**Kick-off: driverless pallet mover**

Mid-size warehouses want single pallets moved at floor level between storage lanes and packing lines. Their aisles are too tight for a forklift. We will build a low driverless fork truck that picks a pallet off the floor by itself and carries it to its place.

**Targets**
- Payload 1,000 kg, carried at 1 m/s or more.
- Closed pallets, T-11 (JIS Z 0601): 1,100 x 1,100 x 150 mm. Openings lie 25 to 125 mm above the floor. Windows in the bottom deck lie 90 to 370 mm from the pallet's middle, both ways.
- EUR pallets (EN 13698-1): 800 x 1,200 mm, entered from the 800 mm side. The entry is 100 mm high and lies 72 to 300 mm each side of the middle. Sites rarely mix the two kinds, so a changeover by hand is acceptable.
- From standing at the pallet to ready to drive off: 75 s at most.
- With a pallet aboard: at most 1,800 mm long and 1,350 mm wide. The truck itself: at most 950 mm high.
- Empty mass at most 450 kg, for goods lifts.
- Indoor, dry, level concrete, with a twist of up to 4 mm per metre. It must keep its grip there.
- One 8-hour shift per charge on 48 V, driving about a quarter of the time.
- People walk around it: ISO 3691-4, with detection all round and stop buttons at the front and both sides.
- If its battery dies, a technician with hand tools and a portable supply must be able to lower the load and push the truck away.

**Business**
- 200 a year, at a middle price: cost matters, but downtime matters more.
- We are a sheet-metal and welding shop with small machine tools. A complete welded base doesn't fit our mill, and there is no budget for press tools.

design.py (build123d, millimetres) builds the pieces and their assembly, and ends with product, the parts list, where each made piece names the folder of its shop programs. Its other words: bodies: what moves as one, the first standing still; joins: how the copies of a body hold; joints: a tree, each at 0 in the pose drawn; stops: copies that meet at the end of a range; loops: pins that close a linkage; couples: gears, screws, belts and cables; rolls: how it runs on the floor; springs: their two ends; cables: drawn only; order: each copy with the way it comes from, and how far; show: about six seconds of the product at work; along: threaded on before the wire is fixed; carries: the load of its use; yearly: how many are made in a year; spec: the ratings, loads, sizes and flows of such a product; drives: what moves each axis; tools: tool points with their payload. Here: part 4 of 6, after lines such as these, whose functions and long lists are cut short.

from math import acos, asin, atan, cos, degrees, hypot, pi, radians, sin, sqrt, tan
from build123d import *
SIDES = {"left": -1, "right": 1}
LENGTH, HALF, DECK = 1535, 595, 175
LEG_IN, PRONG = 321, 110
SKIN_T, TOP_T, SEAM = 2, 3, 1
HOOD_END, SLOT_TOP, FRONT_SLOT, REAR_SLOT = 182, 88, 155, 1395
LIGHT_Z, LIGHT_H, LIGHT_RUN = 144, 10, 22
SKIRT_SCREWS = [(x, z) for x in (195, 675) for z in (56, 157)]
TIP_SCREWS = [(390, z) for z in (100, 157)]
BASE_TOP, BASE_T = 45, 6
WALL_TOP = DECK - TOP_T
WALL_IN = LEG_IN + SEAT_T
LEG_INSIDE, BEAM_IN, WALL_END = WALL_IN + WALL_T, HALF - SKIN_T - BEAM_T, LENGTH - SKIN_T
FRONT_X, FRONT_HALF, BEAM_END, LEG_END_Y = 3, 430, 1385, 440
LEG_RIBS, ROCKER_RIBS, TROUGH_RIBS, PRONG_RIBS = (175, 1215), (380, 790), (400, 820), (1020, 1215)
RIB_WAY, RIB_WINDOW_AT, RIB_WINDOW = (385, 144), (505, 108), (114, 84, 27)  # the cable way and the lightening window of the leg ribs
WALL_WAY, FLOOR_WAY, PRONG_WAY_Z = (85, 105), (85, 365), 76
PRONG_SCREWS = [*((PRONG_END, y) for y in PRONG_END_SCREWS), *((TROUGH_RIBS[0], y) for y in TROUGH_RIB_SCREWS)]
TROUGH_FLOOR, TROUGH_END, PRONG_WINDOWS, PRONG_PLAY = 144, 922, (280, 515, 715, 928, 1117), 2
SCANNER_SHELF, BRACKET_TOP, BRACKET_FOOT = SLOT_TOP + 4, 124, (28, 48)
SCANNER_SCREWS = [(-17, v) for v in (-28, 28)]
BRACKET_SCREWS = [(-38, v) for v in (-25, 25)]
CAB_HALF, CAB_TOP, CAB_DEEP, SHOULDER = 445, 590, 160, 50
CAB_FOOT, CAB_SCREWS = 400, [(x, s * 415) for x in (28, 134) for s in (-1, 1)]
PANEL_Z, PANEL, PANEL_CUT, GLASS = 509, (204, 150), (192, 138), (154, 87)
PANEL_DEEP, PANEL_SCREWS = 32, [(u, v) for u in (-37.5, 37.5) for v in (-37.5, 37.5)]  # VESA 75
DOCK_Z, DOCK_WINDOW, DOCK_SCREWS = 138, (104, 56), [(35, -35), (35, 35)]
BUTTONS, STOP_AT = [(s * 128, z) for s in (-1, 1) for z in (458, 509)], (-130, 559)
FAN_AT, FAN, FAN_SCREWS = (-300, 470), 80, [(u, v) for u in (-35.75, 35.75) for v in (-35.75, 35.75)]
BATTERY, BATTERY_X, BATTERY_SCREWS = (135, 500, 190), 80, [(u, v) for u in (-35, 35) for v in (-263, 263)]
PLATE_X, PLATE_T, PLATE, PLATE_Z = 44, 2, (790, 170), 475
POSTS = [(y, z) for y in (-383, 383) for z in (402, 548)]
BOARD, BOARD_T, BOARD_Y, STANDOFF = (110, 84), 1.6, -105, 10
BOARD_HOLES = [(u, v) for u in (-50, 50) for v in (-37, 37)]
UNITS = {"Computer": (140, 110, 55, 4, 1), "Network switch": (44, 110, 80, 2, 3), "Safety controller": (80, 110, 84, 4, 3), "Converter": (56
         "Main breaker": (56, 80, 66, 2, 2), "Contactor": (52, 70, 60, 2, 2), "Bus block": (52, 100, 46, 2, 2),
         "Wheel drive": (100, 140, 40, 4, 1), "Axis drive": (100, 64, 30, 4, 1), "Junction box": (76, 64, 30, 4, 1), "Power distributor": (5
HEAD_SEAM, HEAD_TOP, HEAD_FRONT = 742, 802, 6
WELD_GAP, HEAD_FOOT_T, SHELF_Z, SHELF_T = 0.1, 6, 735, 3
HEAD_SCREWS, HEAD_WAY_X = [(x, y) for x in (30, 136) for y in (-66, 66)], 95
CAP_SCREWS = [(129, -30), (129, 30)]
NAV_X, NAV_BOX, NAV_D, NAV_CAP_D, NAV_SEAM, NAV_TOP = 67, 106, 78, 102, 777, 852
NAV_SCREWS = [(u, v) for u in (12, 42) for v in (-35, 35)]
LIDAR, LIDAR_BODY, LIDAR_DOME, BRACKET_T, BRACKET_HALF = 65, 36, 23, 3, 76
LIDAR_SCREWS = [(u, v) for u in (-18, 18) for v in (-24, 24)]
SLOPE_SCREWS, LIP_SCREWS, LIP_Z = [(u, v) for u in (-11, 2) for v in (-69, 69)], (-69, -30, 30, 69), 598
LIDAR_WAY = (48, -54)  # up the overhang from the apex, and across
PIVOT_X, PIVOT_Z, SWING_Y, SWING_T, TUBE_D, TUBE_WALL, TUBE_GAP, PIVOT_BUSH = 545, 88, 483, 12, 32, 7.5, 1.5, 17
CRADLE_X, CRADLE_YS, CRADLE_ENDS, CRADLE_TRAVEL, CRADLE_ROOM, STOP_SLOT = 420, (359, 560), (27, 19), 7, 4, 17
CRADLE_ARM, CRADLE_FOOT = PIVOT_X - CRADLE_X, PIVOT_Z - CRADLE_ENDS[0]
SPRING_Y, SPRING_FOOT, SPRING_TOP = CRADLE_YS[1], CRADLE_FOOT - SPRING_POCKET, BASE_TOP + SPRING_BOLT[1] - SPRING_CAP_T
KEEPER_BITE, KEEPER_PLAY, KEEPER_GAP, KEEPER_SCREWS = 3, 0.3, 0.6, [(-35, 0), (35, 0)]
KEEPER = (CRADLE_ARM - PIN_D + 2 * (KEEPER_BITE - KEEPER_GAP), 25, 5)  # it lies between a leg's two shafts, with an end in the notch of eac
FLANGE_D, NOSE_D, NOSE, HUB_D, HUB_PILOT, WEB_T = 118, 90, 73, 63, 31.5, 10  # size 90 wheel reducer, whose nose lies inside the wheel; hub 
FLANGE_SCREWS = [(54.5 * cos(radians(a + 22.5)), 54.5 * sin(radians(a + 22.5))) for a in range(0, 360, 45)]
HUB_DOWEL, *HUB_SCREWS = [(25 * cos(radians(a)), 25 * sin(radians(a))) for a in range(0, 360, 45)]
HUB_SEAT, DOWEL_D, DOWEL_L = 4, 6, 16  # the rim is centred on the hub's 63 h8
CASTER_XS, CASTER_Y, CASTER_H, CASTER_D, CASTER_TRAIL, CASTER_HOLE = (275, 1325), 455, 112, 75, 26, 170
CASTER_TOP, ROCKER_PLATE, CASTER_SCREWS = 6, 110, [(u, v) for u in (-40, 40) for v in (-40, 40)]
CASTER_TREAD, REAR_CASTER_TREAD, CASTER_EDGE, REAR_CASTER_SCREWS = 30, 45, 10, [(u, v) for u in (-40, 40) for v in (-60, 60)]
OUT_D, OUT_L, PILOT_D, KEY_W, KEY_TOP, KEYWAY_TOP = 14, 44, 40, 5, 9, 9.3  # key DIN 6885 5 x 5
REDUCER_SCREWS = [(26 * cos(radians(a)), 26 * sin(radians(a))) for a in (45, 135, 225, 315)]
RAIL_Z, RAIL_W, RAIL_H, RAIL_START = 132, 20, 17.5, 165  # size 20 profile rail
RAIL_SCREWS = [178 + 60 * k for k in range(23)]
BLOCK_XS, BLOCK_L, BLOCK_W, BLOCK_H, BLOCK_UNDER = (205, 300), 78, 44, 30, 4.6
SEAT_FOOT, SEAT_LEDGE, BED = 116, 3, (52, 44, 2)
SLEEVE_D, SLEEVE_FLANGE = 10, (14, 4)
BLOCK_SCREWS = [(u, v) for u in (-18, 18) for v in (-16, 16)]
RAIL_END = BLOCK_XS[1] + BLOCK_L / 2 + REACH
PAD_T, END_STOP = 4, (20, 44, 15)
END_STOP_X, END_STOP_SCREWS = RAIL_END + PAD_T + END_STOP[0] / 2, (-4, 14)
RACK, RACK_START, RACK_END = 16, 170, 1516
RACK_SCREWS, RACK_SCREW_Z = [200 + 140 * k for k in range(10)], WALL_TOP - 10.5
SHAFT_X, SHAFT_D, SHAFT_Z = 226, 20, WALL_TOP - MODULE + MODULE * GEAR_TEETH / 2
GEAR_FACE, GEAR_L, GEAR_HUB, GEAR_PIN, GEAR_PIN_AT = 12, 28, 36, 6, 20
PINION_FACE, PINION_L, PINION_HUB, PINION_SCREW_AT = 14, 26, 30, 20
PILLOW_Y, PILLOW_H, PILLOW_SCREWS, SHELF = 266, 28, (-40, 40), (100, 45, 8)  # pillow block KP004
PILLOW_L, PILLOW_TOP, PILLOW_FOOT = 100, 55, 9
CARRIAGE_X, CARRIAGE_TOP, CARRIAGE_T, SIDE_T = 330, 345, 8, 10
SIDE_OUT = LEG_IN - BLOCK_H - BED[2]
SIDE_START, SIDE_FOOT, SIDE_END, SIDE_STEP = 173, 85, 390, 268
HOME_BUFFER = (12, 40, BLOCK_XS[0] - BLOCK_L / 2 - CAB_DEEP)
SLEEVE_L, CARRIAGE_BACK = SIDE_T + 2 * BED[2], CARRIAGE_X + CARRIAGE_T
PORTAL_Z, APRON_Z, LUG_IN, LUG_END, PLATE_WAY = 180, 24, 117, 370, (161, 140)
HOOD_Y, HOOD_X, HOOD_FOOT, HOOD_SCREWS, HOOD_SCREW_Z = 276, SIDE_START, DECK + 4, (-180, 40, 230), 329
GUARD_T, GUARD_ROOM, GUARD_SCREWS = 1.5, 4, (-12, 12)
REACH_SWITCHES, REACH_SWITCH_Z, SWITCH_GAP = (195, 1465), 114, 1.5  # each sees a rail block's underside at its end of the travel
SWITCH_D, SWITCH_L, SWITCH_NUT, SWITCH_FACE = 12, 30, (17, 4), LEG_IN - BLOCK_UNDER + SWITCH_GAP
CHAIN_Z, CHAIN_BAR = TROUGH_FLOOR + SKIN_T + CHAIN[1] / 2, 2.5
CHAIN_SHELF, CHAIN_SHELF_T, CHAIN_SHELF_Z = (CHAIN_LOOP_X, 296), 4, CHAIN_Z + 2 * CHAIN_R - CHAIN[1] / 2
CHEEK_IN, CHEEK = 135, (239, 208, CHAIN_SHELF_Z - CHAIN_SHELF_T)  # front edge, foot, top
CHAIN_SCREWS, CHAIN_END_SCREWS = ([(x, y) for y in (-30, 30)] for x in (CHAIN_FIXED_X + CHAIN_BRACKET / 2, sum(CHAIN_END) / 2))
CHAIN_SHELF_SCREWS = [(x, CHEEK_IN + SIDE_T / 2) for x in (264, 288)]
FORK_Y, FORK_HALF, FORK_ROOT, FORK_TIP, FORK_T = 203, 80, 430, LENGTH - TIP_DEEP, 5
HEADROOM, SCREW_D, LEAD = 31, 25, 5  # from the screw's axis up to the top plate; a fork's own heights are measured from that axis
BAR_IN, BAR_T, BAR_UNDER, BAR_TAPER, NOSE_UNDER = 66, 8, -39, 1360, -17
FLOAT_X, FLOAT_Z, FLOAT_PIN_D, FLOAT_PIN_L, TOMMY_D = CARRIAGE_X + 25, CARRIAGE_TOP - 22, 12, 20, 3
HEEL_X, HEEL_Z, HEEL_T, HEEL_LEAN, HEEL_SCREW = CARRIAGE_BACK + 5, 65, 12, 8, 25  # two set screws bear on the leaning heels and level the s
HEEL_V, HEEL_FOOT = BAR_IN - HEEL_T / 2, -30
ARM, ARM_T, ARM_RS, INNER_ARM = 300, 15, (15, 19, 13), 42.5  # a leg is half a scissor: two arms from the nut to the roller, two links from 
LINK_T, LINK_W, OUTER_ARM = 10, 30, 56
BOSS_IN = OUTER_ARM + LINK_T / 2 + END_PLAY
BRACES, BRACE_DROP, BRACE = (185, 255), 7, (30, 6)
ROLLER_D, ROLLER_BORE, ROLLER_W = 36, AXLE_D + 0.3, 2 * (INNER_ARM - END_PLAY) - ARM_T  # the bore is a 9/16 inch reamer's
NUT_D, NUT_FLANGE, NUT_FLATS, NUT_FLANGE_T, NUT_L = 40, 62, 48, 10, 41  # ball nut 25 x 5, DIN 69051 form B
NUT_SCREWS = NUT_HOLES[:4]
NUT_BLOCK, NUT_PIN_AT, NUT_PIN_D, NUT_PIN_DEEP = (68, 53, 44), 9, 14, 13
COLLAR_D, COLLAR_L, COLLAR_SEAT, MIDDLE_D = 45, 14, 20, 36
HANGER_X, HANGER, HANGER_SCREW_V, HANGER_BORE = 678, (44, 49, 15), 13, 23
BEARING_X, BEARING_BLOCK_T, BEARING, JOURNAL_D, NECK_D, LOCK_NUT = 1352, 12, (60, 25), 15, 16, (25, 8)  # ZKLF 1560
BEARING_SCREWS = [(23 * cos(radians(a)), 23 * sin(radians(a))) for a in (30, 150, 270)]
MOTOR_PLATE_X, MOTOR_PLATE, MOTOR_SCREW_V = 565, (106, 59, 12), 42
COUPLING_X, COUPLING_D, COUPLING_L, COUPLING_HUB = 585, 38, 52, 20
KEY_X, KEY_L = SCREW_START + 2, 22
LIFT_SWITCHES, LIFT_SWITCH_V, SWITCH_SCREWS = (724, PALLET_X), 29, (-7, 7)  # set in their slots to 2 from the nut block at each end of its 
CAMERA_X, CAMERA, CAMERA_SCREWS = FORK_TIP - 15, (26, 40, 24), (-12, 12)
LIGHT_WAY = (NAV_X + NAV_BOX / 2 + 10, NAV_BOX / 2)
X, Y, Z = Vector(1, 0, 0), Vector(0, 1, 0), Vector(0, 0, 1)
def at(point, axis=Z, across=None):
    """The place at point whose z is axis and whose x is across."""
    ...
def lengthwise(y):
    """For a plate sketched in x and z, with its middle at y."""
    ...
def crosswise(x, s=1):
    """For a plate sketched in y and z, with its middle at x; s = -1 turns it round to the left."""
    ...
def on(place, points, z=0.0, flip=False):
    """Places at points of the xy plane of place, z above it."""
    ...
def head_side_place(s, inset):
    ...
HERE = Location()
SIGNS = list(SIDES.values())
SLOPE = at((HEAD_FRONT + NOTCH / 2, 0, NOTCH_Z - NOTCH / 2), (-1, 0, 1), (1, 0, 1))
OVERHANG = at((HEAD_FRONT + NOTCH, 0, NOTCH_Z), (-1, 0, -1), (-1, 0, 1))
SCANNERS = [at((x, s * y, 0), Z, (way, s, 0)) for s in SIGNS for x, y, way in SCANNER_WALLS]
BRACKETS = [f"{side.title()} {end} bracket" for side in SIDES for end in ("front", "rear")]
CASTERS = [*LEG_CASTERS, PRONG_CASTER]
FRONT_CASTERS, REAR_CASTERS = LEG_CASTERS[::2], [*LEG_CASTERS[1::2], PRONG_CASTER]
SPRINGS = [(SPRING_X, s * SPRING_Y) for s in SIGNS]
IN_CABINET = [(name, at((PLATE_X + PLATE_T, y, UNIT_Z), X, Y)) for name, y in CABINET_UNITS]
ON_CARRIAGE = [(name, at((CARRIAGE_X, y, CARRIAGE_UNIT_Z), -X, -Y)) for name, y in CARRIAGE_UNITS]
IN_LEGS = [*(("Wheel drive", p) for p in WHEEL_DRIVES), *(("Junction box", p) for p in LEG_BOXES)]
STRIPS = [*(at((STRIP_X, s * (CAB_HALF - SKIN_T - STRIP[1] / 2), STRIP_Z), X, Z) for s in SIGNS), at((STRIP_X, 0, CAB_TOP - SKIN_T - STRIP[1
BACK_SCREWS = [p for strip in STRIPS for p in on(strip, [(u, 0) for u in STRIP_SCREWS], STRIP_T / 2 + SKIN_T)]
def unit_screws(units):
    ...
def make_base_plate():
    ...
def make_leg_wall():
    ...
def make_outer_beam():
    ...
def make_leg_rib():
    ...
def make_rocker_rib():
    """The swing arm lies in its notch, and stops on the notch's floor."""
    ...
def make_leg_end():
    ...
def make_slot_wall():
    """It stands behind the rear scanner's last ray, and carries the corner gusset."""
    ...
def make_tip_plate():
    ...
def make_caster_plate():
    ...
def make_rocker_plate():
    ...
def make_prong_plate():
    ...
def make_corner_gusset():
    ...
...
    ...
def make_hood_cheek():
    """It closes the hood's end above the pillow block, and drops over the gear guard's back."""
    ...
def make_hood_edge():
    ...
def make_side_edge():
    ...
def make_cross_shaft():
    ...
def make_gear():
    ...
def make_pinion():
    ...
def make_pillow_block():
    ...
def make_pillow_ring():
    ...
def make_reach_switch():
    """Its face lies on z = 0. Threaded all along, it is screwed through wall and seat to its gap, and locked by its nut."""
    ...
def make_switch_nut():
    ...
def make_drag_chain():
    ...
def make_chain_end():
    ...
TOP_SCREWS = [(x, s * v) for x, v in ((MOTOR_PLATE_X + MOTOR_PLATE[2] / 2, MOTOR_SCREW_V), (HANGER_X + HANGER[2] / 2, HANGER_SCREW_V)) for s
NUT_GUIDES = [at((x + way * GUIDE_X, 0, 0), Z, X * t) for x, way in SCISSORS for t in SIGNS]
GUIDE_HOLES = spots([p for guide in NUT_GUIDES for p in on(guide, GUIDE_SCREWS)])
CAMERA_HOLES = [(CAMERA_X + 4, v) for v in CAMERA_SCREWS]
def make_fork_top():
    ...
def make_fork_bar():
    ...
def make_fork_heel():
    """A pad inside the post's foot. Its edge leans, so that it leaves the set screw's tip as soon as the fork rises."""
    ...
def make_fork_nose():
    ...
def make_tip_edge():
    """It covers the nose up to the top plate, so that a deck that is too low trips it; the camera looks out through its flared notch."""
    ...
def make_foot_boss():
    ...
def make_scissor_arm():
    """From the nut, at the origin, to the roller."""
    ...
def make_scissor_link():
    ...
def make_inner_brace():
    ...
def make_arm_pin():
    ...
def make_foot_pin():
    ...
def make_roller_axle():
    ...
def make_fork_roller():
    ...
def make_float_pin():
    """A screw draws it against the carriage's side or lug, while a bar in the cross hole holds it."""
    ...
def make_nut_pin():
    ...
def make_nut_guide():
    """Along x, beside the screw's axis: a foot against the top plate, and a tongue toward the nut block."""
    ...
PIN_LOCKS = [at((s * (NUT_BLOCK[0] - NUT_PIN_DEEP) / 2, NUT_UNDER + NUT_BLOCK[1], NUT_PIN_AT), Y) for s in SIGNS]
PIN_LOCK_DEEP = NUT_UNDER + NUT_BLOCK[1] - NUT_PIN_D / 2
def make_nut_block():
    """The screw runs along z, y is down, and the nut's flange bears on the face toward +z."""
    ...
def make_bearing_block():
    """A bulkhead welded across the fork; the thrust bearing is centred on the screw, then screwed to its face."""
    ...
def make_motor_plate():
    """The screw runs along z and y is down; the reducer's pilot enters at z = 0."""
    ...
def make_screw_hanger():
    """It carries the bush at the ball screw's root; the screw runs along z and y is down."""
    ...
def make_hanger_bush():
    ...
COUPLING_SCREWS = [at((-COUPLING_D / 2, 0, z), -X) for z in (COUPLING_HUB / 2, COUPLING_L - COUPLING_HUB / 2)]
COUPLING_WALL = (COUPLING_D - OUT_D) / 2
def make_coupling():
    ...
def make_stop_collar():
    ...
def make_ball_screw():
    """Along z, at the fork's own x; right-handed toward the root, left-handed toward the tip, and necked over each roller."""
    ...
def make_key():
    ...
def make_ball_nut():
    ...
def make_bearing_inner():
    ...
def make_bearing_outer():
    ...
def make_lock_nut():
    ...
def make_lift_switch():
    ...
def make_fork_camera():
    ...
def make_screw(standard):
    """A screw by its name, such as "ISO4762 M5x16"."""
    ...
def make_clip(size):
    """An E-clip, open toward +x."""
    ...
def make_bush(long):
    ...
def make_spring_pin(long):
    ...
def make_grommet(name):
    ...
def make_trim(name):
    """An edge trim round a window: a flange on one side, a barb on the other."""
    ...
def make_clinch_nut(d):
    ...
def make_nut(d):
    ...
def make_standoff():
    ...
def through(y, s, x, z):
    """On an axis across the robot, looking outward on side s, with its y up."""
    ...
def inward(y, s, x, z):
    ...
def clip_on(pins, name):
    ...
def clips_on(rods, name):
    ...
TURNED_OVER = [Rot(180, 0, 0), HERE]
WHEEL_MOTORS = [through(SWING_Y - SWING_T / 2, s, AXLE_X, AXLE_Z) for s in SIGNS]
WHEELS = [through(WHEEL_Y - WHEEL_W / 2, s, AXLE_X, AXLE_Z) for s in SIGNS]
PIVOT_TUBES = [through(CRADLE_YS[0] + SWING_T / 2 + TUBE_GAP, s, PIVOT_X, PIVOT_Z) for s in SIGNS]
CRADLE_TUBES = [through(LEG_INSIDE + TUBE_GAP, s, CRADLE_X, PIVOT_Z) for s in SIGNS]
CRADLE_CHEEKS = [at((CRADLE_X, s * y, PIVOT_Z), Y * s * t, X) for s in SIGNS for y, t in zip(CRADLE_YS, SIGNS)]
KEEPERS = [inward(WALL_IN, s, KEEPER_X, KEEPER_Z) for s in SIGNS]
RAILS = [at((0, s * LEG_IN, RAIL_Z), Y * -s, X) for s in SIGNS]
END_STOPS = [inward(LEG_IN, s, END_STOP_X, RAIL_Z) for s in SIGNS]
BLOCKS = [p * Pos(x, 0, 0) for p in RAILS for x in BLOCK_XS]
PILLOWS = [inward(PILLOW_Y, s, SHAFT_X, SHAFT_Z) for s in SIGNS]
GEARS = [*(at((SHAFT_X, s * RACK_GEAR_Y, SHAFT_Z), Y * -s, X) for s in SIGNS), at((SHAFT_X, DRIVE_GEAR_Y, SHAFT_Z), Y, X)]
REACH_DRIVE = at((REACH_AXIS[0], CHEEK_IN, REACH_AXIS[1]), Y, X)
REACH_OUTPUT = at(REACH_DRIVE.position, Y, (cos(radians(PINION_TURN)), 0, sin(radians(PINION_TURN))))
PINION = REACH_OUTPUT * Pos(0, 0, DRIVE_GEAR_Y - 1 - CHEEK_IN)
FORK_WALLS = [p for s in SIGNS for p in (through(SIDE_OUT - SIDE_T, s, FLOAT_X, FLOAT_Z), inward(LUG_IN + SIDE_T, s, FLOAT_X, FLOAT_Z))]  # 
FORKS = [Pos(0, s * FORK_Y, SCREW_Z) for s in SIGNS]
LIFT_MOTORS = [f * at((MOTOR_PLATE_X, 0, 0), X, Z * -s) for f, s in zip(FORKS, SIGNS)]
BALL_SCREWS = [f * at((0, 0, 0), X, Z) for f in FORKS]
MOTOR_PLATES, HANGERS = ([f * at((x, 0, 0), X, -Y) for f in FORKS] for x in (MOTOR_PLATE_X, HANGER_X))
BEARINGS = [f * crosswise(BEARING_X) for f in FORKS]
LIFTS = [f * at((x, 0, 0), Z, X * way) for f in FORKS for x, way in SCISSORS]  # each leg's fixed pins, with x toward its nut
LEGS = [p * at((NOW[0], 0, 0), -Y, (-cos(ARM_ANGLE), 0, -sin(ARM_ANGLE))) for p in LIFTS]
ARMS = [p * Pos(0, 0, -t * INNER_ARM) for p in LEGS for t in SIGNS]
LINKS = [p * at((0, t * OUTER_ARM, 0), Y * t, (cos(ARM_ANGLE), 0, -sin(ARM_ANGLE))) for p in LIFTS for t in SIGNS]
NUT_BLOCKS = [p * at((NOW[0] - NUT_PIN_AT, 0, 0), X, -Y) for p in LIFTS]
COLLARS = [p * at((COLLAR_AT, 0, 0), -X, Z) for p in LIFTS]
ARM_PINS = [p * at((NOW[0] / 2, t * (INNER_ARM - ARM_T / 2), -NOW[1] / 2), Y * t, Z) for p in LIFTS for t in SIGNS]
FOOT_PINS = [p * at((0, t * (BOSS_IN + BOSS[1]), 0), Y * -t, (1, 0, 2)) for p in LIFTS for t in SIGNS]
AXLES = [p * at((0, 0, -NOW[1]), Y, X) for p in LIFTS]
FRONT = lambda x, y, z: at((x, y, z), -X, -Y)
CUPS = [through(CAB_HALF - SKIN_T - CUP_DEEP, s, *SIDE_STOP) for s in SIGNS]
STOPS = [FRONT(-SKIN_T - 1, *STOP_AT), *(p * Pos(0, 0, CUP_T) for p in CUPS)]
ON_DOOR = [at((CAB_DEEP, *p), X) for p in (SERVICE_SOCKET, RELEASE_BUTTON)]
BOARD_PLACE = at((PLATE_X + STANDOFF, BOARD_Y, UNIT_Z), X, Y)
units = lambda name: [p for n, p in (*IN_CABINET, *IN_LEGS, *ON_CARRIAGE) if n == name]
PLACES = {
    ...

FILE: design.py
    "Rib trim": [crosswise(x, s) * Pos(*RIB_WAY) for s in SIGNS for x in (*LEG_RIBS, *ROCKER_RIBS)],
    "Floor trim": [Pos(FLOOR_WAY[0], s * FLOOR_WAY[1], WALL_TOP - BASE_T / 2) for s in SIGNS], "Trough trim": [crosswise(x) * Pos(0, PRONG_WAY_Z) for x in (*TROUGH_RIBS, *PRONG_RIBS)],
    "Leg top": [Pos(0, 0, DECK - TOP_T / 2) * turn for turn in TURNED_OVER],
    "Left skirt": [HERE], "Right skirt": [HERE], "Left hood": [HERE], "Right hood": [HERE], "Prong cover": [HERE], "Chain trough": [HERE],
    "Slot cheek": [crosswise(FRONT_SLOT + SKIN_T / 2, s) for s in SIGNS],
    "Front light": [at((0, s * HALF, LIGHT_Z), Z * -s, X) for s in SIGNS],
    "Rear light": [at((LENGTH, s * HALF, LIGHT_Z), Z * s, -X) for s in SIGNS],
    "Skirt screw": [p for s in SIGNS for p in (*(through(HALF, s, x, z) for x, z in SKIRT_SCREWS), *(at((LENGTH, s * y, z), X) for y, z in TIP_SCREWS))],
    "Prong screw": on(HERE, PRONG_SCREWS, DECK),
    **{name: [place] for name, place in zip(BRACKETS, SCANNERS)},
    "Corner scanner": SCANNERS,
    "Scanner screw": [q for p in SCANNERS for q in on(p, SCANNER_SCREWS, SCANNER_SHELF - TOP_T, flip=True)],
    "Bracket screw": [q for p in SCANNERS for q in on(p, BRACKET_SCREWS, BASE_TOP + TOP_T)],

    "Cabinet face": [crosswise(SKIN_T / 2)], "Cabinet wrap": [HERE], "Head grommet": [Pos(HEAD_WAY_X, 0, CAB_TOP - SKIN_T / 2)],
    "Battery cover": [crosswise(CAB_DEEP - SKIN_T / 2)], "Service door": [crosswise(CAB_DEEP - SKIN_T / 2)],
    "Back strip": STRIPS, "Back screw": BACK_SCREWS, "Stop cup": CUPS,
    "Cabinet screw": on(HERE, CAB_SCREWS, WALL_TOP + SKIN_T),
    "Plate post": [at((SKIN_T, y, z), X) for y, z in POSTS],
    "Console": [crosswise(-SKIN_T / 2)], "Dock panel": [crosswise(-SKIN_T / 2)],
    "Charge socket": [FRONT(FRONT_X, 0, DOCK_Z)],
    "Charge contact": on(FRONT(FRONT_X, 0, DOCK_Z), [(s * 16, 0) for s in SIGNS], -22),
    "Socket screw": on(HERE, DOCK_SCREWS, WALL_TOP),
    "Touch panel": [FRONT(-SKIN_T, 0, PANEL_Z)], "Touch glass": [FRONT(-SKIN_T - 4, 0, PANEL_Z)],
    "Panel clamp": [FRONT(PANEL_DEEP + SKIN_T, 0, PANEL_Z)],
    "Panel screw": on(FRONT(PANEL_DEEP + SKIN_T, 0, PANEL_Z), PANEL_SCREWS, flip=True),
    "Start button": [FRONT(-SKIN_T, *BUTTONS[0])], "Power button": [FRONT(-SKIN_T, *BUTTONS[1])], "Push button": [FRONT(-SKIN_T, *b) for b in BUTTONS[2:]],
    "Stop button": STOPS, "Stop knob": STOPS, "Stop disc": [FRONT(-SKIN_T, *STOP_AT)],
    "Service socket": ON_DOOR[:1], "Release button": ON_DOOR[1:], "Door nut": [p * Pos(0, 0, -SKIN_T) * Rot(180, 0, 0) for p in ON_DOOR],
    "Button nut": [*(at((SKIN_T, *b), X, Z) for b in (*BUTTONS, STOP_AT)), *(p * Rot(180, 0, 0) for p in CUPS)],
    "Battery": [Pos(BATTERY_X, 0, WALL_TOP)], "Battery screw": on(Pos(BATTERY_X, 0, WALL_TOP), BATTERY_SCREWS, 3),
    "Electronics plate": [crosswise(PLATE_X + PLATE_T / 2)],
    "Plate screw": [at((PLATE_X + PLATE_T, y, z), X) for y, z in POSTS],
    "Standoff": on(BOARD_PLACE, BOARD_HOLES, -STANDOFF), "IO board": [BOARD_PLACE], "Board screw": on(BOARD_PLACE, BOARD_HOLES, BOARD_T),
    **{name: units(name) for name in UNITS}, "Isolator handle": [p * Pos(0, 0, UNITS["Main breaker"][2]) for p in units("Main breaker")],
    "Unit screw": unit_screws(IN_CABINET), "Leg unit screw": unit_screws(IN_LEGS), "Carriage unit screw": unit_screws(ON_CARRIAGE),
    "Fan": [FRONT(CAB_DEEP - SKIN_T, *FAN_AT)], "Fan screw": on(at((CAB_DEEP, *FAN_AT), X), FAN_SCREWS),
    "Fan nut": on(FRONT(CAB_DEEP - SKIN_T, *FAN_AT), FAN_SCREWS, 25),

    "Head foot": [Pos(0, 0, CAB_TOP)], "Head side": [head_side_place(s, SKIN_T / 2) for s in SIGNS],
    "Head front": [HERE], "Head back": [HERE], "Head cap": [HERE], "Lidar bracket": [HERE], "Head shelf": [Pos(0, 0, SHELF_Z - SHELF_T)],
    "Shelf grommet": [Pos(*LIGHT_WAY, SHELF_Z - SHELF_T / 2)], "Lidar trim": on(OVERHANG, [LIDAR_WAY], -SKIN_T / 2, flip=True),
    "Head screw": on(HERE, HEAD_SCREWS, CAB_TOP - SKIN_T, flip=True), "Cap screw": on(HERE, CAP_SCREWS, HEAD_TOP),
    "Lidar": [SLOPE * Pos(0, 0, BRACKET_T)], "Lidar dome": [SLOPE * Pos(0, 0, BRACKET_T + LIDAR_BODY)],
    "Lidar screw": on(SLOPE, LIDAR_SCREWS, flip=True),
    "Slope screw": on(SLOPE, SLOPE_SCREWS, BRACKET_T) + [FRONT(HEAD_FRONT - BRACKET_T, y, LIP_Z) for y in LIP_SCREWS],
    "Navigation scanner": [Pos(NAV_X, 0, SHELF_Z)], "Scanner window": [Pos(NAV_X, 0, HEAD_TOP - 4)], "Scanner lid": [Pos(NAV_X, 0, NAV_TOP - 4)],
    "Navigation screw": on(Pos(NAV_X, 0, SHELF_Z - SHELF_T), NAV_SCREWS, flip=True), "Head light": [Pos(HEAD_FRONT, 0, SHELF_Z)],

    **{f"Wheel {part}": WHEEL_MOTORS for part in ("encoder", "brake", "motor", "rotor", "reducer", "hub")},
    "Flange screw": [q for p in WHEEL_MOTORS for q in on(p, FLANGE_SCREWS, -8, flip=True)],
    "Wheel rim": WHEELS, "Tyre": WHEELS, "Hub screw": [q for p in WHEELS for q in on(p, HUB_SCREWS, WEB_Z + WEB_T)],
    "Hub dowel": [p * Pos(*HUB_DOWEL, WEB_Z + WEB_T - DOWEL_L) for p in WHEELS],
    "Swing arm": [lengthwise(s * SWING_Y) for s in SIGNS], "Rocker plate": [Pos(CASTER_XS[0], s * SWING_Y, CASTER_H) for s in SIGNS],
    "Pivot tube": PIVOT_TUBES, "Pivot shaft": [at((x, s * WALL_IN, PIVOT_Z), Y * s, notch) for s in SIGNS for x, notch in ((PIVOT_X, -X), (CRADLE_X, X))],
    "Pivot bush": [p * end for p in PIVOT_TUBES for end in (HERE, at((0, 0, TUBE_L), -Z))],
    "Cradle tube": CRADLE_TUBES, "Cradle bush": [p * end for p in CRADLE_TUBES for end in (HERE, at((0, 0, CRADLE_TUBE_L), -Z))],
    "Cradle cheek": CRADLE_CHEEKS, "Cheek bush": [p * Pos(CRADLE_ARM, 0, 0) for p in CRADLE_CHEEKS],
    "Spring seat": on(HERE, SPRINGS, CRADLE_FOOT), "Wheel spring": on(HERE, SPRINGS, SPRING_FOOT), "Spring cap": on(HERE, SPRINGS, SPRING_TOP), "Spring bolt": on(HERE, SPRINGS, BASE_TOP),
    "Spring anchor": [at((*p, BASE_TOP - BASE_T), Z, X * s) for p, s in zip(SPRINGS, SIGNS)],
    "Pivot keeper": KEEPERS, "Keeper screw": [q for p in KEEPERS for q in on(p, KEEPER_SCREWS, KEEPER[2])],
    "Caster top": FRONT_CASTERS, "Caster fork": FRONT_CASTERS, "Caster wheels": [p * axle for p in FRONT_CASTERS for axle in CASTER_AXLES],
    "Rear caster top": REAR_CASTERS, "Rear caster fork": REAR_CASTERS, "Rear caster wheels": [p * axle for p in REAR_CASTERS for axle in CASTER_AXLES],
    "Caster screw": [q for p in CASTERS for q in on(p, REAR_CASTER_SCREWS if p in REAR_CASTERS else CASTER_SCREWS, CASTER_H - CASTER_TOP, flip=True)],

    "Rail": RAILS, "Rail screw": [q for p in RAILS for q in on(p, [(x, 0) for x in RAIL_SCREWS], RAIL_H - 8.5)],
    "Rail block": BLOCKS, "Left seat": [HERE], "Right seat": [HERE], "Block bed": [inward(LEG_IN - BLOCK_H, SIDES["left"], x, RAIL_Z) for x in BLOCK_XS],
    "Block screw": [q for p in BLOCKS[:2] for q in on(p, BLOCK_SCREWS, BLOCK_H + BED[2] + SIDE_T)],
    "Block sleeve": [q for p in BLOCKS[2:] for q in on(p, BLOCK_SCREWS, BLOCK_H)],
    "Sleeve screw": [q for p in BLOCKS[2:] for q in on(p, BLOCK_SCREWS, BLOCK_H + SLEEVE_L + SLEEVE_FLANGE[1])],
    "End stop": END_STOPS,
    "End pad": [p * at((RAIL_END, 0, END_STOP[2] / 2), X, Y) for p in RAILS],
    "End stop screw": [q for p in END_STOPS for q in on(p, [(0, v) for v in END_STOP_SCREWS], END_STOP[2])],
    "Home buffer": [at((CAB_DEEP, s * (LEG_IN - BLOCK_H + HOME_BUFFER[0] / 2), RAIL_Z), X) for s in SIGNS],
    "Rack": [lengthwise(s * (LEG_IN - RACK / 2)) for s in SIGNS],
    "Rack screw": [through(LEG_INSIDE, s, x, RACK_SCREW_Z) for s in SIGNS for x in RACK_SCREWS],
    **{name: [through(y, s, x, REACH_SWITCH_Z) for s, x in zip(SIGNS, REACH_SWITCHES)] for name, y in (("Reach switch", SWITCH_FACE), ("Switch nut", LEG_INSIDE))},
    "Drag chain": [HERE], "Chain end": [HERE],
    "Chain screw": on(HERE, CHAIN_SCREWS, TROUGH_FLOOR, flip=True), "Chain end screw": on(HERE, CHAIN_END_SCREWS, CHAIN_SHELF_Z + CHAIN_BAR),

    "Chain shelf": [Pos(0, 0, CHEEK[2])], "Shelf screw": on(HERE, CHAIN_SHELF_SCREWS, CHAIN_SHELF_Z),
    "Carriage plate": [crosswise(CARRIAGE_X + CARRIAGE_T / 2)],
    "Carriage side": [lengthwise(SIDE_T / 2 - SIDE_OUT)], "Floating side": [lengthwise(SIDE_OUT - SIDE_T / 2)],
    "Carriage cheek": [lengthwise(CHEEK_IN + SIDE_T / 2)], "Fork lug": [lengthwise(s * (LUG_IN + SIDE_T / 2)) for s in SIGNS],
    "Heel screw": [FRONT(HEEL_X - HEEL_SCREW, *p) for p in HEEL_SCREWS], "Heel nut": [FRONT(CARRIAGE_X, *p) for p in HEEL_SCREWS],
    "Bearing shelf": [at((SHAFT_X, s * PILLOW_Y, SHAFT_Z - PILLOW_H - SHELF[2]), Z, X * s) for s in SIGNS],
    "Plate grommet": [FRONT(CARRIAGE_X + CARRIAGE_T / 2, s * PLATE_WAY[0], PLATE_WAY[1]) for s in SIGNS],
    "Left guard": [HERE], "Right guard": [HERE], "Guard screw": [at((GUARD_X, s * (PILLOW_Y + v), GUARD_SCREW_Z), X) for s in SIGNS for v in GUARD_SCREWS],
    "Guard cheek": [lengthwise(s * (GUARD_LIP - GUARD_T / 2)) for s in SIGNS],
    "Carriage hood": [HERE], "Hood screw": [at((CARRIAGE_BACK, y, HOOD_SCREW_Z), X) for y in HOOD_SCREWS], "Hood edge": [HERE],
    "Hood cheek": [lengthwise(s * (HOOD_Y - SKIN_T / 2)) for s in SIGNS],
    "Side edge": [FRONT(SIDE_START, s * (SIDE_OUT - SIDE_T / 2), 0) for s in SIGNS],
    "Cross shaft": [at((SHAFT_X, 0, SHAFT_Z), Y, X)], "Gear": GEARS, "Gear pin": [p * at((0, 0, GEAR_PIN_AT), X) for p in GEARS],
    "Pillow block": PILLOWS, "Pillow ring": PILLOWS, "Pillow set screw": [p * at((15, 0, 15.5), X) for p in PILLOWS],
    "Pillow screw": [p * at((u, PILLOW_FOOT - PILLOW_H, 0), Y) for p in PILLOWS for u in PILLOW_SCREWS],
    **{f"Reach {part}": [REACH_DRIVE] for part in ("encoder", "brake", "motor", "rotor", "reducer")}, "Reach output": [REACH_OUTPUT], "Brake lever": [REACH_DRIVE],
    "Reach motor screw": on(REACH_DRIVE, REDUCER_SCREWS, SIDE_T),
    "Pinion": [PINION], "Pinion set screw": [PINION * at((-OUT_D / 2 - 8, 0, PINION_SCREW_AT), -X)],
    "Float pin": [p * Pos(0, 0, -FLOAT_PIN_L) for p in FORK_WALLS], "Float screw": [p * Pos(0, 0, SIDE_T) for p in FORK_WALLS],

    "Fork top": [f * Pos(0, 0, HEADROOM) for f in FORKS],
    "Fork bar": [f * lengthwise(t * (BAR_IN + BAR_T / 2)) for f in FORKS for t in SIGNS],
    "Fork heel": [f * lengthwise(t * HEEL_V) for f in FORKS for t in SIGNS], "Fork nose": [f * crosswise(FORK_TIP - FORK_T) for f in FORKS],
    "Foot boss": [p * at((0, t * BOSS_IN, 0), Y * t) for p in LIFTS for t in SIGNS],
    "Fork roller": [p * Pos(0, 0, -ROLLER_W / 2) for p in AXLES], "Roller axle": AXLES, "Roller clip": clips_on(AXLES, "Roller axle"),
    **{f"Lift {part}": LIFT_MOTORS for part in ("encoder", "brake", "motor", "rotor", "reducer")},
    "Lift output": [p * Pos(0, 0, MOTOR_PLATE_X) for p in BALL_SCREWS], "Motor plate": MOTOR_PLATES, "Lift lever": MOTOR_PLATES,
    "Lift motor screw": [q for p in LIFT_MOTORS for q in on(p, REDUCER_SCREWS, MOTOR_PLATE[2])],
    "Ball screw": BALL_SCREWS, "Key": [p * at((KEY_TOP - KEY_W, 0, KEY_X + KEY_L / 2), X, Z) for p in BALL_SCREWS],
    "Coupling": [p * Pos(0, 0, COUPLING_X) for p in BALL_SCREWS],
    "Coupling set screw": [p * Pos(0, 0, COUPLING_X) * q * Pos(0, 0, 8 - COUPLING_WALL) for p in BALL_SCREWS for q in COUPLING_SCREWS],
    "Screw hanger": HANGERS, "Hanger bush": [p * Pos(0, 0, HANGER[2] / 2) for p in HANGERS],
    "Bearing block": BEARINGS, "Bearing inner": BEARINGS, "Bearing outer": BEARINGS, "Lock nut": [p * Pos(0, 0, BEARING[1]) for p in BEARINGS],
    "Bearing screw": [q for p in BEARINGS for q in on(p, BEARING_SCREWS, BEARING[1])],
    "Top screw": [q for f in FORKS for q in on(f, TOP_SCREWS, HEADROOM + FORK_T)],
    "Stop collar": COLLARS, "Collar pin": [p * at((0, 0, COLLAR_L / 2), X) for p in COLLARS],
    "Nut block": NUT_BLOCKS, "Ball nut": [p * Pos(0, 0, NUT_BLOCK[2] / 2) for p in NUT_BLOCKS],
    "Nut screw": [q for p in NUT_BLOCKS for q in on(p, NUT_SCREWS, NUT_BLOCK[2] / 2 + NUT_FLANGE_T)],
    "Nut guide": [f * p for f in FORKS for p in NUT_GUIDES], "Guide screw": [q for f in FORKS for q in on(f, GUIDE_HOLES, HEADROOM + FORK_T)],
    "Nut pin": [p * at((t * (NUT_BLOCK[0] / 2 - NUT_PIN_DEEP), 0, NUT_PIN_AT), X * t) for p in NUT_BLOCKS for t in SIGNS],
    "Pin set screw": [p * lock * Pos(0, 0, 16 - PIN_LOCK_DEEP) for p in NUT_BLOCKS for lock in PIN_LOCKS],
    "Scissor arm": ARMS, "Arm bush": ARMS, "Inner brace": [p * Pos(x, BRACE_DROP, 0) * Rot(90, 0, 0) for p in LEGS for x in BRACES],
    "Scissor link": LINKS, "Link bush": [p * Pos(x, 0, 0) for p in LINKS for x in (0, ARM / 2)],
    "Arm pin": ARM_PINS, "Arm clip": clip_on(ARM_PINS, "Arm pin"), "Foot pin": FOOT_PINS, "Foot clip": clip_on(FOOT_PINS, "Foot pin"),
    "Lift switch": [q for f in FORKS for q in on(f, [(x, LIFT_SWITCH_V) for x in LIFT_SWITCHES], HEADROOM, flip=True)],
    "Switch screw": [q for f in FORKS for q in on(f, [(x + u, LIFT_SWITCH_V) for x in LIFT_SWITCHES for u in SWITCH_SCREWS], HEADROOM - 8, flip=True)],
    "Fork camera": [q for f in FORKS for q in on(f, [(CAMERA_X, 0)], HEADROOM, flip=True)],
    "Camera screw": [q for f in FORKS for q in on(f, CAMERA_HOLES, HEADROOM + FORK_T)],
}

# Clinch nuts in thin sheet: thread, the sheet that they are pressed into, their screws, and how far under the heads they sit
CLINCHED = {
    "Unit nut": (4, "Electronics plate", "Unit screw", 2 + PLATE_T),
    "Slope nut": (4, "Head front", "Slope screw", BRACKET_T + SKIN_T),
    "Head nut": (4, "Head back", "Cap screw", 2 * SKIN_T), "Hood nut": (5, "Carriage hood", "Hood screw", CARRIAGE_T + SKIN_T),
}
PLACES |= {name: [p * Pos(0, 0, -grip) * Rot(180, 0, 0) for p in PLACES[screw]] for name, (_, _, screw, grip) in CLINCHED.items()}

# All screws that end in metal go in with medium-strength thread locker, except those of the covers.
SCREWS = {
    "ISO4762 M3x6": ["Board screw"], "ISO4762 M4x8": ["Unit screw", "Leg unit screw", "Carriage unit screw"], "ISO4762 M4x12": ["Scanner screw"],
    "ISO4762 M5x8": ["Tip bumper screw", "Tip edge screw"], "ISO4762 M5x12": ["Navigation screw", "Shelf screw"], "ISO4762 M5x16": ["Flange screw"], "ISO4762 M5x18": ["Block screw", "Rail screw"],
    "ISO4762 M5x20": ["Reach motor screw", "Lift motor screw", "Rack screw"], "ISO4762 M5x25": ["Sleeve screw"],
    "ISO4762 M6x8": ["Cabinet screw", "Head screw"], "ISO4762 M6x10": ["Bracket screw", "Battery screw", "Plate screw"], "ISO4762 M6x20": ["Hub screw", "Nut screw"],
    "ISO4762 M6x35": ["Bearing screw"], "ISO4762 M8x12": ["Keeper screw"], "ISO4762 M8x16": ["Caster screw"], "ISO4762 M8x20": ["Pillow screw"],
    "ISO7380 M4x6": ["Cap screw"], "ISO7380 M4x8": ["Slope screw", "Chain screw", "Chain end screw", "Guard screw"], "ISO7380 M4x10": ["Panel screw"],
    "ISO7380 M4x12": ["Switch screw"], "ISO7380 M4x30": ["Fan screw"],
    "ISO7380 M5x8": ["Skirt screw", "Back screw"], "ISO7380 M5x12": ["Hood screw"], "ISO7380 M5x25": ["End stop screw"], "ISO7380 M6x20": ["Float screw"],
    "ISO10642 M3x8": ["Lidar screw"], "ISO10642 M3x10": ["Prong screw"], "ISO10642 M4x12": ["Camera screw", "Guide screw"], "ISO10642 M5x16": ["Socket screw"], "ISO10642 M6x16": ["Top screw"],
    "ISO4026 M5x5": ["Pillow set screw"], "ISO4026 M5x8": ["Pinion set screw", "Coupling set screw"], "ISO4026 M5x16": ["Pin set screw"], f"ISO4026 M8x{HEEL_SCREW}": ["Heel screw"],
}
STANDARD = {name: standard for standard, names in SCREWS.items() for name in names}


def placed(name, piece):
    return [place * piece for place in PLACES[name]]


if __name__ == "__main__":
    assembly = Compound(children=[
        *placed("Base plate", make_base_plate()),  # Base plate
        *placed("Leg wall", make_leg_wall()),  # Leg wall
        *placed("Outer beam", make_outer_beam()),  # Outer beam
        *placed("Leg rib", make_leg_rib()),  # Leg rib
        *placed("Rocker rib", make_rocker_rib()),  # Rocker rib
        *placed("Leg end", make_leg_end()),  # Leg end
        *placed("Slot wall", make_slot_wall()),  # Slot wall
        *placed("Tip plate", make_tip_plate()),  # Tip plate
        *placed("Caster plate", make_caster_plate()),  # Caster plate
        *placed("Prong plate", make_prong_plate()),  # Prong plate
        *placed("Corner gusset", make_corner_gusset()),  # Corner gusset
        *placed("Front wall", make_front_wall()),  # Front wall
        *placed("Bulkhead", make_bulkhead()),  # Bulkhead
        *placed("Cabinet floor", make_cabinet_floor()),  # Cabinet floor
        *placed("Prong wall", make_prong_wall()),  # Prong wall
        *placed("Trough rib", make_trough_rib()),  # Trough rib
        *placed("Prong rib", make_prong_rib()),  # Prong rib
        *placed("Prong end", make_prong_end()),  # Prong end
        *placed("Bumper rim", make_bumper_rim()),  # Bumper rim
        *placed("Bumper", make_bumper()),  # Bumper
        *placed("Tip bumper", make_tip_bumper()),  # Tip bumper
        *placed("Tip bumper screw", make_screw(STANDARD["Tip bumper screw"])),  # Tip bumper screw
        *placed("Tip edge", make_tip_edge()),  # Tip edge
        *placed("Tip edge screw", make_screw(STANDARD["Tip edge screw"])),  # Tip edge screw
        *placed("Floor grommet", make_grommet("Floor grommet")),  # Floor grommet
        *placed("Bulkhead grommet", make_grommet("Bulkhead grommet")),  # Bulkhead grommet
        *placed("Wall grommet", make_grommet("Wall grommet")),  # Wall grommet
        *placed("Rib trim", make_trim("Rib trim")),  # Rib trim
        *placed("Floor trim", make_trim("Floor trim")),  # Floor trim
        *placed("Trough trim", make_trim("Trough trim")),  # Trough trim
        *placed("Leg top", make_leg_top()),  # Leg top
        *placed("Left skirt", make_left_skirt()),  # Left skirt
        *placed("Right skirt", make_right_skirt()),  # Right skirt
        *placed("Left hood", make_left_hood()),  # Left hood
        *placed("Right hood", make_right_hood()),  # Right hood
        *placed("Prong cover", make_prong_cover()),  # Prong cover
        *placed("Chain trough", make_chain_trough()),  # Chain trough
        *placed("Slot cheek", make_slot_cheek()),  # Slot cheek
        *placed("Front light", make_front_light()),  # Front light
        *placed("Rear light", make_rear_light()),  # Rear light
        *placed("Skirt screw", make_screw(STANDARD["Skirt screw"])),  # Skirt screw
        *placed("Prong screw", make_screw(STANDARD["Prong screw"])),  # Prong screw
        *placed("Left front bracket", make_left_front_bracket()),  # Left front bracket
        *placed("Right front bracket", make_right_front_bracket()),  # Right front bracket
        *placed("Left rear bracket", make_left_rear_bracket()),  # Left rear bracket
        *placed("Right rear bracket", make_right_rear_bracket()),  # Right rear bracket
        *placed("Corner scanner", make_corner_scanner()),  # Corner scanner
        *placed("Scanner screw", make_screw(STANDARD["Scanner screw"])),  # Scanner screw
        *placed("Bracket screw", make_screw(STANDARD["Bracket screw"])),  # Bracket screw
        *placed("Cabinet face", make_cabinet_face()),  # Cabinet face
        *placed("Cabinet wrap", make_cabinet_wrap()),  # Cabinet wrap
        *placed("Head grommet", make_grommet("Head grommet")),  # Head grommet
        *placed("Battery cover", make_battery_cover()),  # Battery cover
        *placed("Service door", make_service_door()),  # Service door
        *placed("Back strip", make_back_strip()),  # Back strip
        *placed("Back screw", make_screw(STANDARD["Back screw"])),  # Back screw
        *placed("Stop cup", make_stop_cup()),  # Stop cup
        *placed("Cabinet screw", make_screw(STANDARD["Cabinet screw"])),  # Cabinet screw
        *placed("Plate post", make_plate_post()),  # Plate post
        *placed("Console", make_console()),  # Console
        *placed("Dock panel", make_dock_panel()),  # Dock panel
        *placed("Charge socket", make_charge_socket()),  # Charge socket
        *placed("Charge contact", make_charge_contact()),  # Charge contact
        *placed("Socket screw", make_screw(STANDARD["Socket screw"])),  # Socket screw
        *placed("Touch panel", make_touch_panel()),  # Touch panel
        *placed("Touch glass", make_touch_glass()),  # Touch glass
        *placed("Panel clamp", make_panel_clamp()),  # Panel clamp
        *placed("Panel screw", make_screw(STANDARD["Panel screw"])),  # Panel screw
        *placed("Start button", make_push_button()),  # Start button
        *placed("Power button", make_push_button()),  # Power button
        *placed("Push button", make_push_button()),  # Push button
        *placed("Stop button", make_stop_button()),  # Stop button
        *placed("Stop knob", make_stop_knob()),  # Stop knob
        *placed("Stop disc", make_stop_disc()),  # Stop disc
        *placed("Button nut", make_button_nut()),  # Button nut
        *placed("Service socket", make_service_socket()),  # Service socket
        *placed("Release button", make_push_button()),  # Release button
        *placed("Door nut", make_button_nut()),  # Door nut
        *placed("Battery", make_battery()),  # Battery
        *placed("Battery screw", make_screw(STANDARD["Battery screw"])),  # Battery screw
        *placed("Electronics plate", make_electronics_plate()),  # Electronics plate
        *placed("Plate screw", make_screw(STANDARD["Plate screw"])),  # Plate screw
        *placed("Standoff", make_standoff()),  # Standoff
        *placed("IO board", make_io_board()),  # IO board
        *placed("Board screw", make_screw(STANDARD["Board screw"])),  # Board screw
        *placed("Computer", make_computer()),  # Computer
        *placed("Network switch", make_network_switch()),  # Network switch
        *placed("Safety controller", make_safety_controller()),  # Safety controller
        *placed("Converter", make_converter()),  # Converter
        *placed("Main breaker", make_main_breaker()),  # Main breaker
        *placed("Isolator handle", make_isolator_handle()),  # Isolator handle
        *placed("Contactor", make_contactor()),  # Contactor
        *placed("Bus block", make_bus_block()),  # Bus block
        *placed("Wheel drive", make_wheel_drive()),  # Wheel drive
        *placed("Axis drive", make_axis_drive()),  # Axis drive
        *placed("Junction box", make_junction_box()),  # Junction box
        *placed("Power distributor", make_power_distributor()),  # Power distributor
        *placed("Unit screw", make_screw(STANDARD["Unit screw"])),  # Unit screw
        *placed("Leg unit screw", make_screw(STANDARD["Leg unit screw"])),  # Leg unit screw
        *placed("Carriage unit screw", make_screw(STANDARD["Carriage unit screw"])),  # Carriage unit screw
        *placed("Fan", make_fan()),  # Fan
        *placed("Fan screw", make_screw(STANDARD["Fan screw"])),  # Fan screw
        *placed("Fan nut", make_nut(4)),  # Fan nut
        *placed("Head foot", make_head_foot()),  # Head foot
        *placed("Head side", make_head_side()),  # Head side
        *placed("Head front", make_head_front()),  # Head front
        *placed("Head back", make_head_back()),  # Head back
        *placed("Head cap", make_head_cap()),  # Head cap
        *placed("Lidar bracket", make_lidar_bracket()),  # Lidar bracket
        *placed("Head shelf", make_head_shelf()),  # Head shelf
        *placed("Shelf grommet", make_grommet("Shelf grommet")),  # Shelf grommet
        *placed("Lidar trim", make_trim("Lidar trim")),  # Lidar trim
        *placed("Head screw", make_screw(STANDARD["Head screw"])),  # Head screw
        *placed("Cap screw", make_screw(STANDARD["Cap screw"])),  # Cap screw
        *placed("Lidar", make_lidar()),  # Lidar
        *placed("Lidar dome", make_lidar_dome()),  # Lidar dome
        *placed("Lidar screw", make_screw(STANDARD["Lidar screw"])),  # Lidar screw
        *placed("Slope screw", make_screw(STANDARD["Slope screw"])),  # Slope screw
        *placed("Navigation scanner", make_navigation_scanner()),  # Navigation scanner
        *placed("Scanner window", make_scanner_window()),  # Scanner window
        *placed("Scanner lid", make_scanner_lid()),  # Scanner lid
        *placed("Navigation screw", make_screw(STANDARD["Navigation screw"])),  # Navigation screw
        *placed("Head light", make_head_light()),  # Head light
        *placed("Wheel encoder", make_wheel_encoder()),  # Wheel encoder
        *placed("Wheel brake", make_wheel_brake()),  # Wheel brake
        *placed("Wheel motor", make_wheel_motor()),  # Wheel motor
        *placed("Wheel rotor", make_wheel_rotor()),  # Wheel rotor
        *placed("Wheel reducer", make_wheel_reducer()),  # Wheel reducer
        *placed("Wheel hub", make_wheel_hub()),  # Wheel hub
        *placed("Flange screw", make_screw(STANDARD["Flange screw"])),  # Flange screw
        *placed("Wheel rim", make_wheel_rim()),  # Wheel rim
        *placed("Tyre", make_tyre()),  # Tyre
        *placed("Hub screw", make_screw(STANDARD["Hub screw"])),  # Hub screw
        *placed("Hub dowel", make_hub_dowel()),  # Hub dowel
        *placed("Swing arm", make_swing_arm()),  # Swing arm
        *placed("Rocker plate", make_rocker_plate()),  # Rocker plate
        *placed("Pivot tube", make_pivot_tube()),  # Pivot tube
        *placed("Pivot shaft", make_pivot_shaft()),  # Pivot shaft
        *placed("Pivot bush", make_pivot_bush()),  # Pivot bush
        *placed("Cradle tube", make_cradle_tube()),  # Cradle tube
        *placed("Cradle bush", make_pivot_bush()),  # Cradle bush
        *placed("Cradle cheek", make_cradle_cheek()),  # Cradle cheek
        *placed("Cheek bush", make_bush(SWING_T)),  # Cheek bush
        *placed("Spring seat", make_spring_seat()),  # Spring seat
        *placed("Spring anchor", make_spring_anchor()),  # Spring anchor
        *placed("Wheel spring", make_wheel_spring()),  # Wheel spring
        *placed("Spring cap", make_spring_cap()),  # Spring cap
        *placed("Spring bolt", make_spring_bolt()),  # Spring bolt
        *placed("Pivot keeper", make_pivot_keeper()),  # Pivot keeper
        *placed("Keeper screw", make_screw(STANDARD["Keeper screw"])),  # Keeper screw
        *placed("Caster top", make_caster_top()),  # Caster top
        *placed("Caster fork", make_caster_fork()),  # Caster fork
        *placed("Caster wheels", make_caster_wheels()),  # Caster wheels
        *placed("Rear caster top", make_rear_caster_top()),  # Rear caster top
        *placed("Rear caster fork", make_rear_caster_fork()),  # Rear caster fork
        *placed("Rear caster wheels", make_rear_caster_wheels()),  # Rear caster wheels
        *placed("Caster screw", make_screw(STANDARD["Caster screw"])),  # Caster screw
        *placed("Left seat", make_left_seat()),  # Left seat
        *placed("Right seat", make_right_seat()),  # Right seat
        *placed("Rail", make_rail()),  # Rail
        *placed("Rail screw", make_screw(STANDARD["Rail screw"])),  # Rail screw
        *placed("Rail block", make_rail_block()),  # Rail block
        *placed("Block screw", make_screw(STANDARD["Block screw"])),  # Block screw
        *placed("Block bed", make_block_bed()),  # Block bed
        *placed("Block sleeve", make_block_sleeve()),  # Block sleeve
        *placed("Sleeve screw", make_screw(STANDARD["Sleeve screw"])),  # Sleeve screw
        *placed("End stop", make_end_stop()),  # End stop
        *placed("End pad", make_end_pad()),  # End pad
        *placed("End stop screw", make_screw(STANDARD["End stop screw"])),  # End stop screw
        *placed("Home buffer", make_home_buffer()),  # Home buffer
        *placed("Rack", make_rack()),  # Rack
        *placed("Rack screw", make_screw(STANDARD["Rack screw"])),  # Rack screw
        *placed("Reach switch", make_reach_switch()),  # Reach switch
        *placed("Switch nut", make_switch_nut()),  # Switch nut
        *placed("Drag chain", make_drag_chain()),  # Drag chain
        *placed("Chain end", make_chain_end()),  # Chain end
        *placed("Chain screw", make_screw(STANDARD["Chain screw"])),  # Chain screw
        *placed("Chain end screw", make_screw(STANDARD["Chain end screw"])),  # Chain end screw
        *placed("Chain shelf", make_chain_shelf()),  # Chain shelf
        *placed("Shelf screw", make_screw(STANDARD["Shelf screw"])),  # Shelf screw
        *placed("Carriage plate", make_carriage_plate()),  # Carriage plate
        *placed("Carriage side", make_carriage_side()),  # Carriage side
        *placed("Floating side", make_floating_side()),  # Floating side
        *placed("Carriage cheek", make_carriage_cheek()),  # Carriage cheek
        *placed("Fork lug", make_fork_lug()),  # Fork lug
        *placed("Heel screw", make_screw(STANDARD["Heel screw"])),  # Heel screw
        *placed("Heel nut", make_nut(8)),  # Heel nut
        *placed("Bearing shelf", make_bearing_shelf()),  # Bearing shelf
        *placed("Plate grommet", make_grommet("Plate grommet")),  # Plate grommet
        *placed("Left guard", make_left_guard()),  # Left guard
        *placed("Right guard", make_right_guard()),  # Right guard
        *placed("Guard screw", make_screw(STANDARD["Guard screw"])),  # Guard screw
        *placed("Guard cheek", make_guard_cheek()),  # Guard cheek
        *placed("Carriage hood", make_carriage_hood()),  # Carriage hood
        *placed("Hood cheek", make_hood_cheek()),  # Hood cheek
        *placed("Hood screw", make_screw(STANDARD["Hood screw"])),  # Hood screw
        *placed("Hood edge", make_hood_edge()),  # Hood edge
        *placed("Side edge", make_side_edge()),  # Side edge
        *placed("Cross shaft", make_cross_shaft()),  # Cross shaft
        *placed("Gear", make_gear()),  # Gear
        *placed("Gear pin", make_spring_pin(GEAR_HUB)),  # Gear pin
        *placed("Pillow block", make_pillow_block()),  # Pillow block
        *placed("Pillow ring", make_pillow_ring()),  # Pillow ring
        *placed("Pillow set screw", make_screw(STANDARD["Pillow set screw"])),  # Pillow set screw
        *placed("Pillow screw", make_screw(STANDARD["Pillow screw"])),  # Pillow screw
        *placed("Reach encoder", make_reach_encoder()),  # Reach encoder
        *placed("Reach brake", make_reach_brake()),  # Reach brake
        *placed("Brake lever", make_brake_lever()),  # Brake lever
        *placed("Reach motor", make_reach_motor()),  # Reach motor
        *placed("Reach rotor", make_reach_rotor()),  # Reach rotor
        *placed("Reach reducer", make_reach_reducer()),  # Reach reducer
        *placed("Reach output", make_reach_output()),  # Reach output
        *placed("Reach motor screw", make_screw(STANDARD["Reach motor screw"])),  # Reach motor screw
        *placed("Pinion", make_pinion()),  # Pinion
        *placed("Pinion set screw", make_screw(STANDARD["Pinion set screw"])),  # Pinion set screw
        *placed("Float pin", make_float_pin()),  # Float pin
        *placed("Float screw", make_screw(STANDARD["Float screw"])),  # Float screw
        *placed("Fork bar", make_fork_bar()),  # Fork bar

        *placed("Fork heel", make_fork_heel()),  # Fork heel
        *placed("Fork nose", make_fork_nose()),  # Fork nose
        *placed("Foot boss", make_foot_boss()),  # Foot boss
        *placed("Fork top", make_fork_top()),  # Fork top
        *placed("Fork roller", make_fork_roller()),  # Fork roller
        *placed("Roller axle", make_roller_axle()),  # Roller axle
        *placed("Roller clip", make_clip(9)),  # Roller clip
        *placed("Lift encoder", make_lift_encoder()),  # Lift encoder
        *placed("Lift brake", make_lift_brake()),  # Lift brake
        *placed("Lift lever", make_lift_lever()),  # Lift lever
        *placed("Lift motor", make_lift_motor()),  # Lift motor
        *placed("Lift rotor", make_lift_rotor()),  # Lift rotor
        *placed("Lift reducer", make_lift_reducer()),  # Lift reducer
        *placed("Lift output", make_lift_output()),  # Lift output
        *placed("Motor plate", make_motor_plate()),  # Motor plate
        *placed("Lift motor screw", make_screw(STANDARD["Lift motor screw"])),  # Lift motor screw
        *placed("Ball screw", make_ball_screw()),  # Ball screw
        *placed("Key", make_key()),  # Key
        *placed("Coupling", make_coupling()),  # Coupling
        *placed("Coupling set screw", make_screw(STANDARD["Coupling set screw"])),  # Coupling set screw
        *placed("Screw hanger", make_screw_hanger()),  # Screw hanger
        *placed("Hanger bush", make_hanger_bush()),  # Hanger bush
        *placed("Bearing block", make_bearing_block()),  # Bearing block
        *placed("Bearing inner", make_bearing_inner()),  # Bearing inner
        *placed("Bearing outer", make_bearing_outer()),  # Bearing outer
        *placed("Bearing screw", make_screw(STANDARD["Bearing screw"])),  # Bearing screw
        *placed("Lock nut", make_lock_nut()),  # Lock nut
        *placed("Top screw", make_screw(STANDARD["Top screw"])),  # Top screw
        *placed("Stop collar", make_stop_collar()),  # Stop collar
        *placed("Collar pin", make_spring_pin(COLLAR_D)),  # Collar pin
        *placed("Nut block", make_nut_block()),  # Nut block
        *placed("Ball nut", make_ball_nut()),  # Ball nut
        *placed("Nut screw", make_screw(STANDARD["Nut screw"])),  # Nut screw
        *placed("Nut guide", make_nut_guide()),  # Nut guide
        *placed("Guide screw", make_screw(STANDARD["Guide screw"])),  # Guide screw
        *placed("Nut pin", make_nut_pin()),  # Nut pin
        *placed("Pin set screw", make_screw(STANDARD["Pin set screw"])),  # Pin set screw
        *placed("Scissor arm", make_scissor_arm()),  # Scissor arm
        *placed("Arm bush", make_bush(ARM_T)),  # Arm bush
        *placed("Inner brace", make_inner_brace()),  # Inner brace
        *placed("Scissor link", make_scissor_link()),  # Scissor link
        *placed("Link bush", make_bush(LINK_T)),  # Link bush
        *placed("Arm pin", make_arm_pin()),  # Arm pin
        *placed("Arm clip", make_clip(12)),  # Arm clip
        *placed("Foot pin", make_foot_pin()),  # Foot pin
        *placed("Foot clip", make_clip(12)),  # Foot clip
        *placed("Lift switch", make_lift_switch()),  # Lift switch
        *placed("Switch screw", make_screw(STANDARD["Switch screw"])),  # Switch screw
        *placed("Fork camera", make_fork_camera()),  # Fork camera
        *placed("Camera screw", make_screw(STANDARD["Camera screw"])),  # Camera screw
        *placed("Unit nut", make_clinch_nut(4)),  # Unit nut
        *placed("Slope nut", make_clinch_nut(4)),  # Slope nut
        *placed("Head nut", make_clinch_nut(4)),  # Head nut
        *placed("Hood nut", make_clinch_nut(5)),  # Hood nut
    ])


# ---------------------------------------------------------------- the product

def of(*names, k=0, parts=1):
    """The copies of these pieces; with parts, the k-th of that many equal shares (sides, scissors, corners)."""
    return [f"{name}-{n + 1}" for name in names for n in range(k * len(PLACES[name]) // parts, (k + 1) * len(PLACES[name]) // parts)]
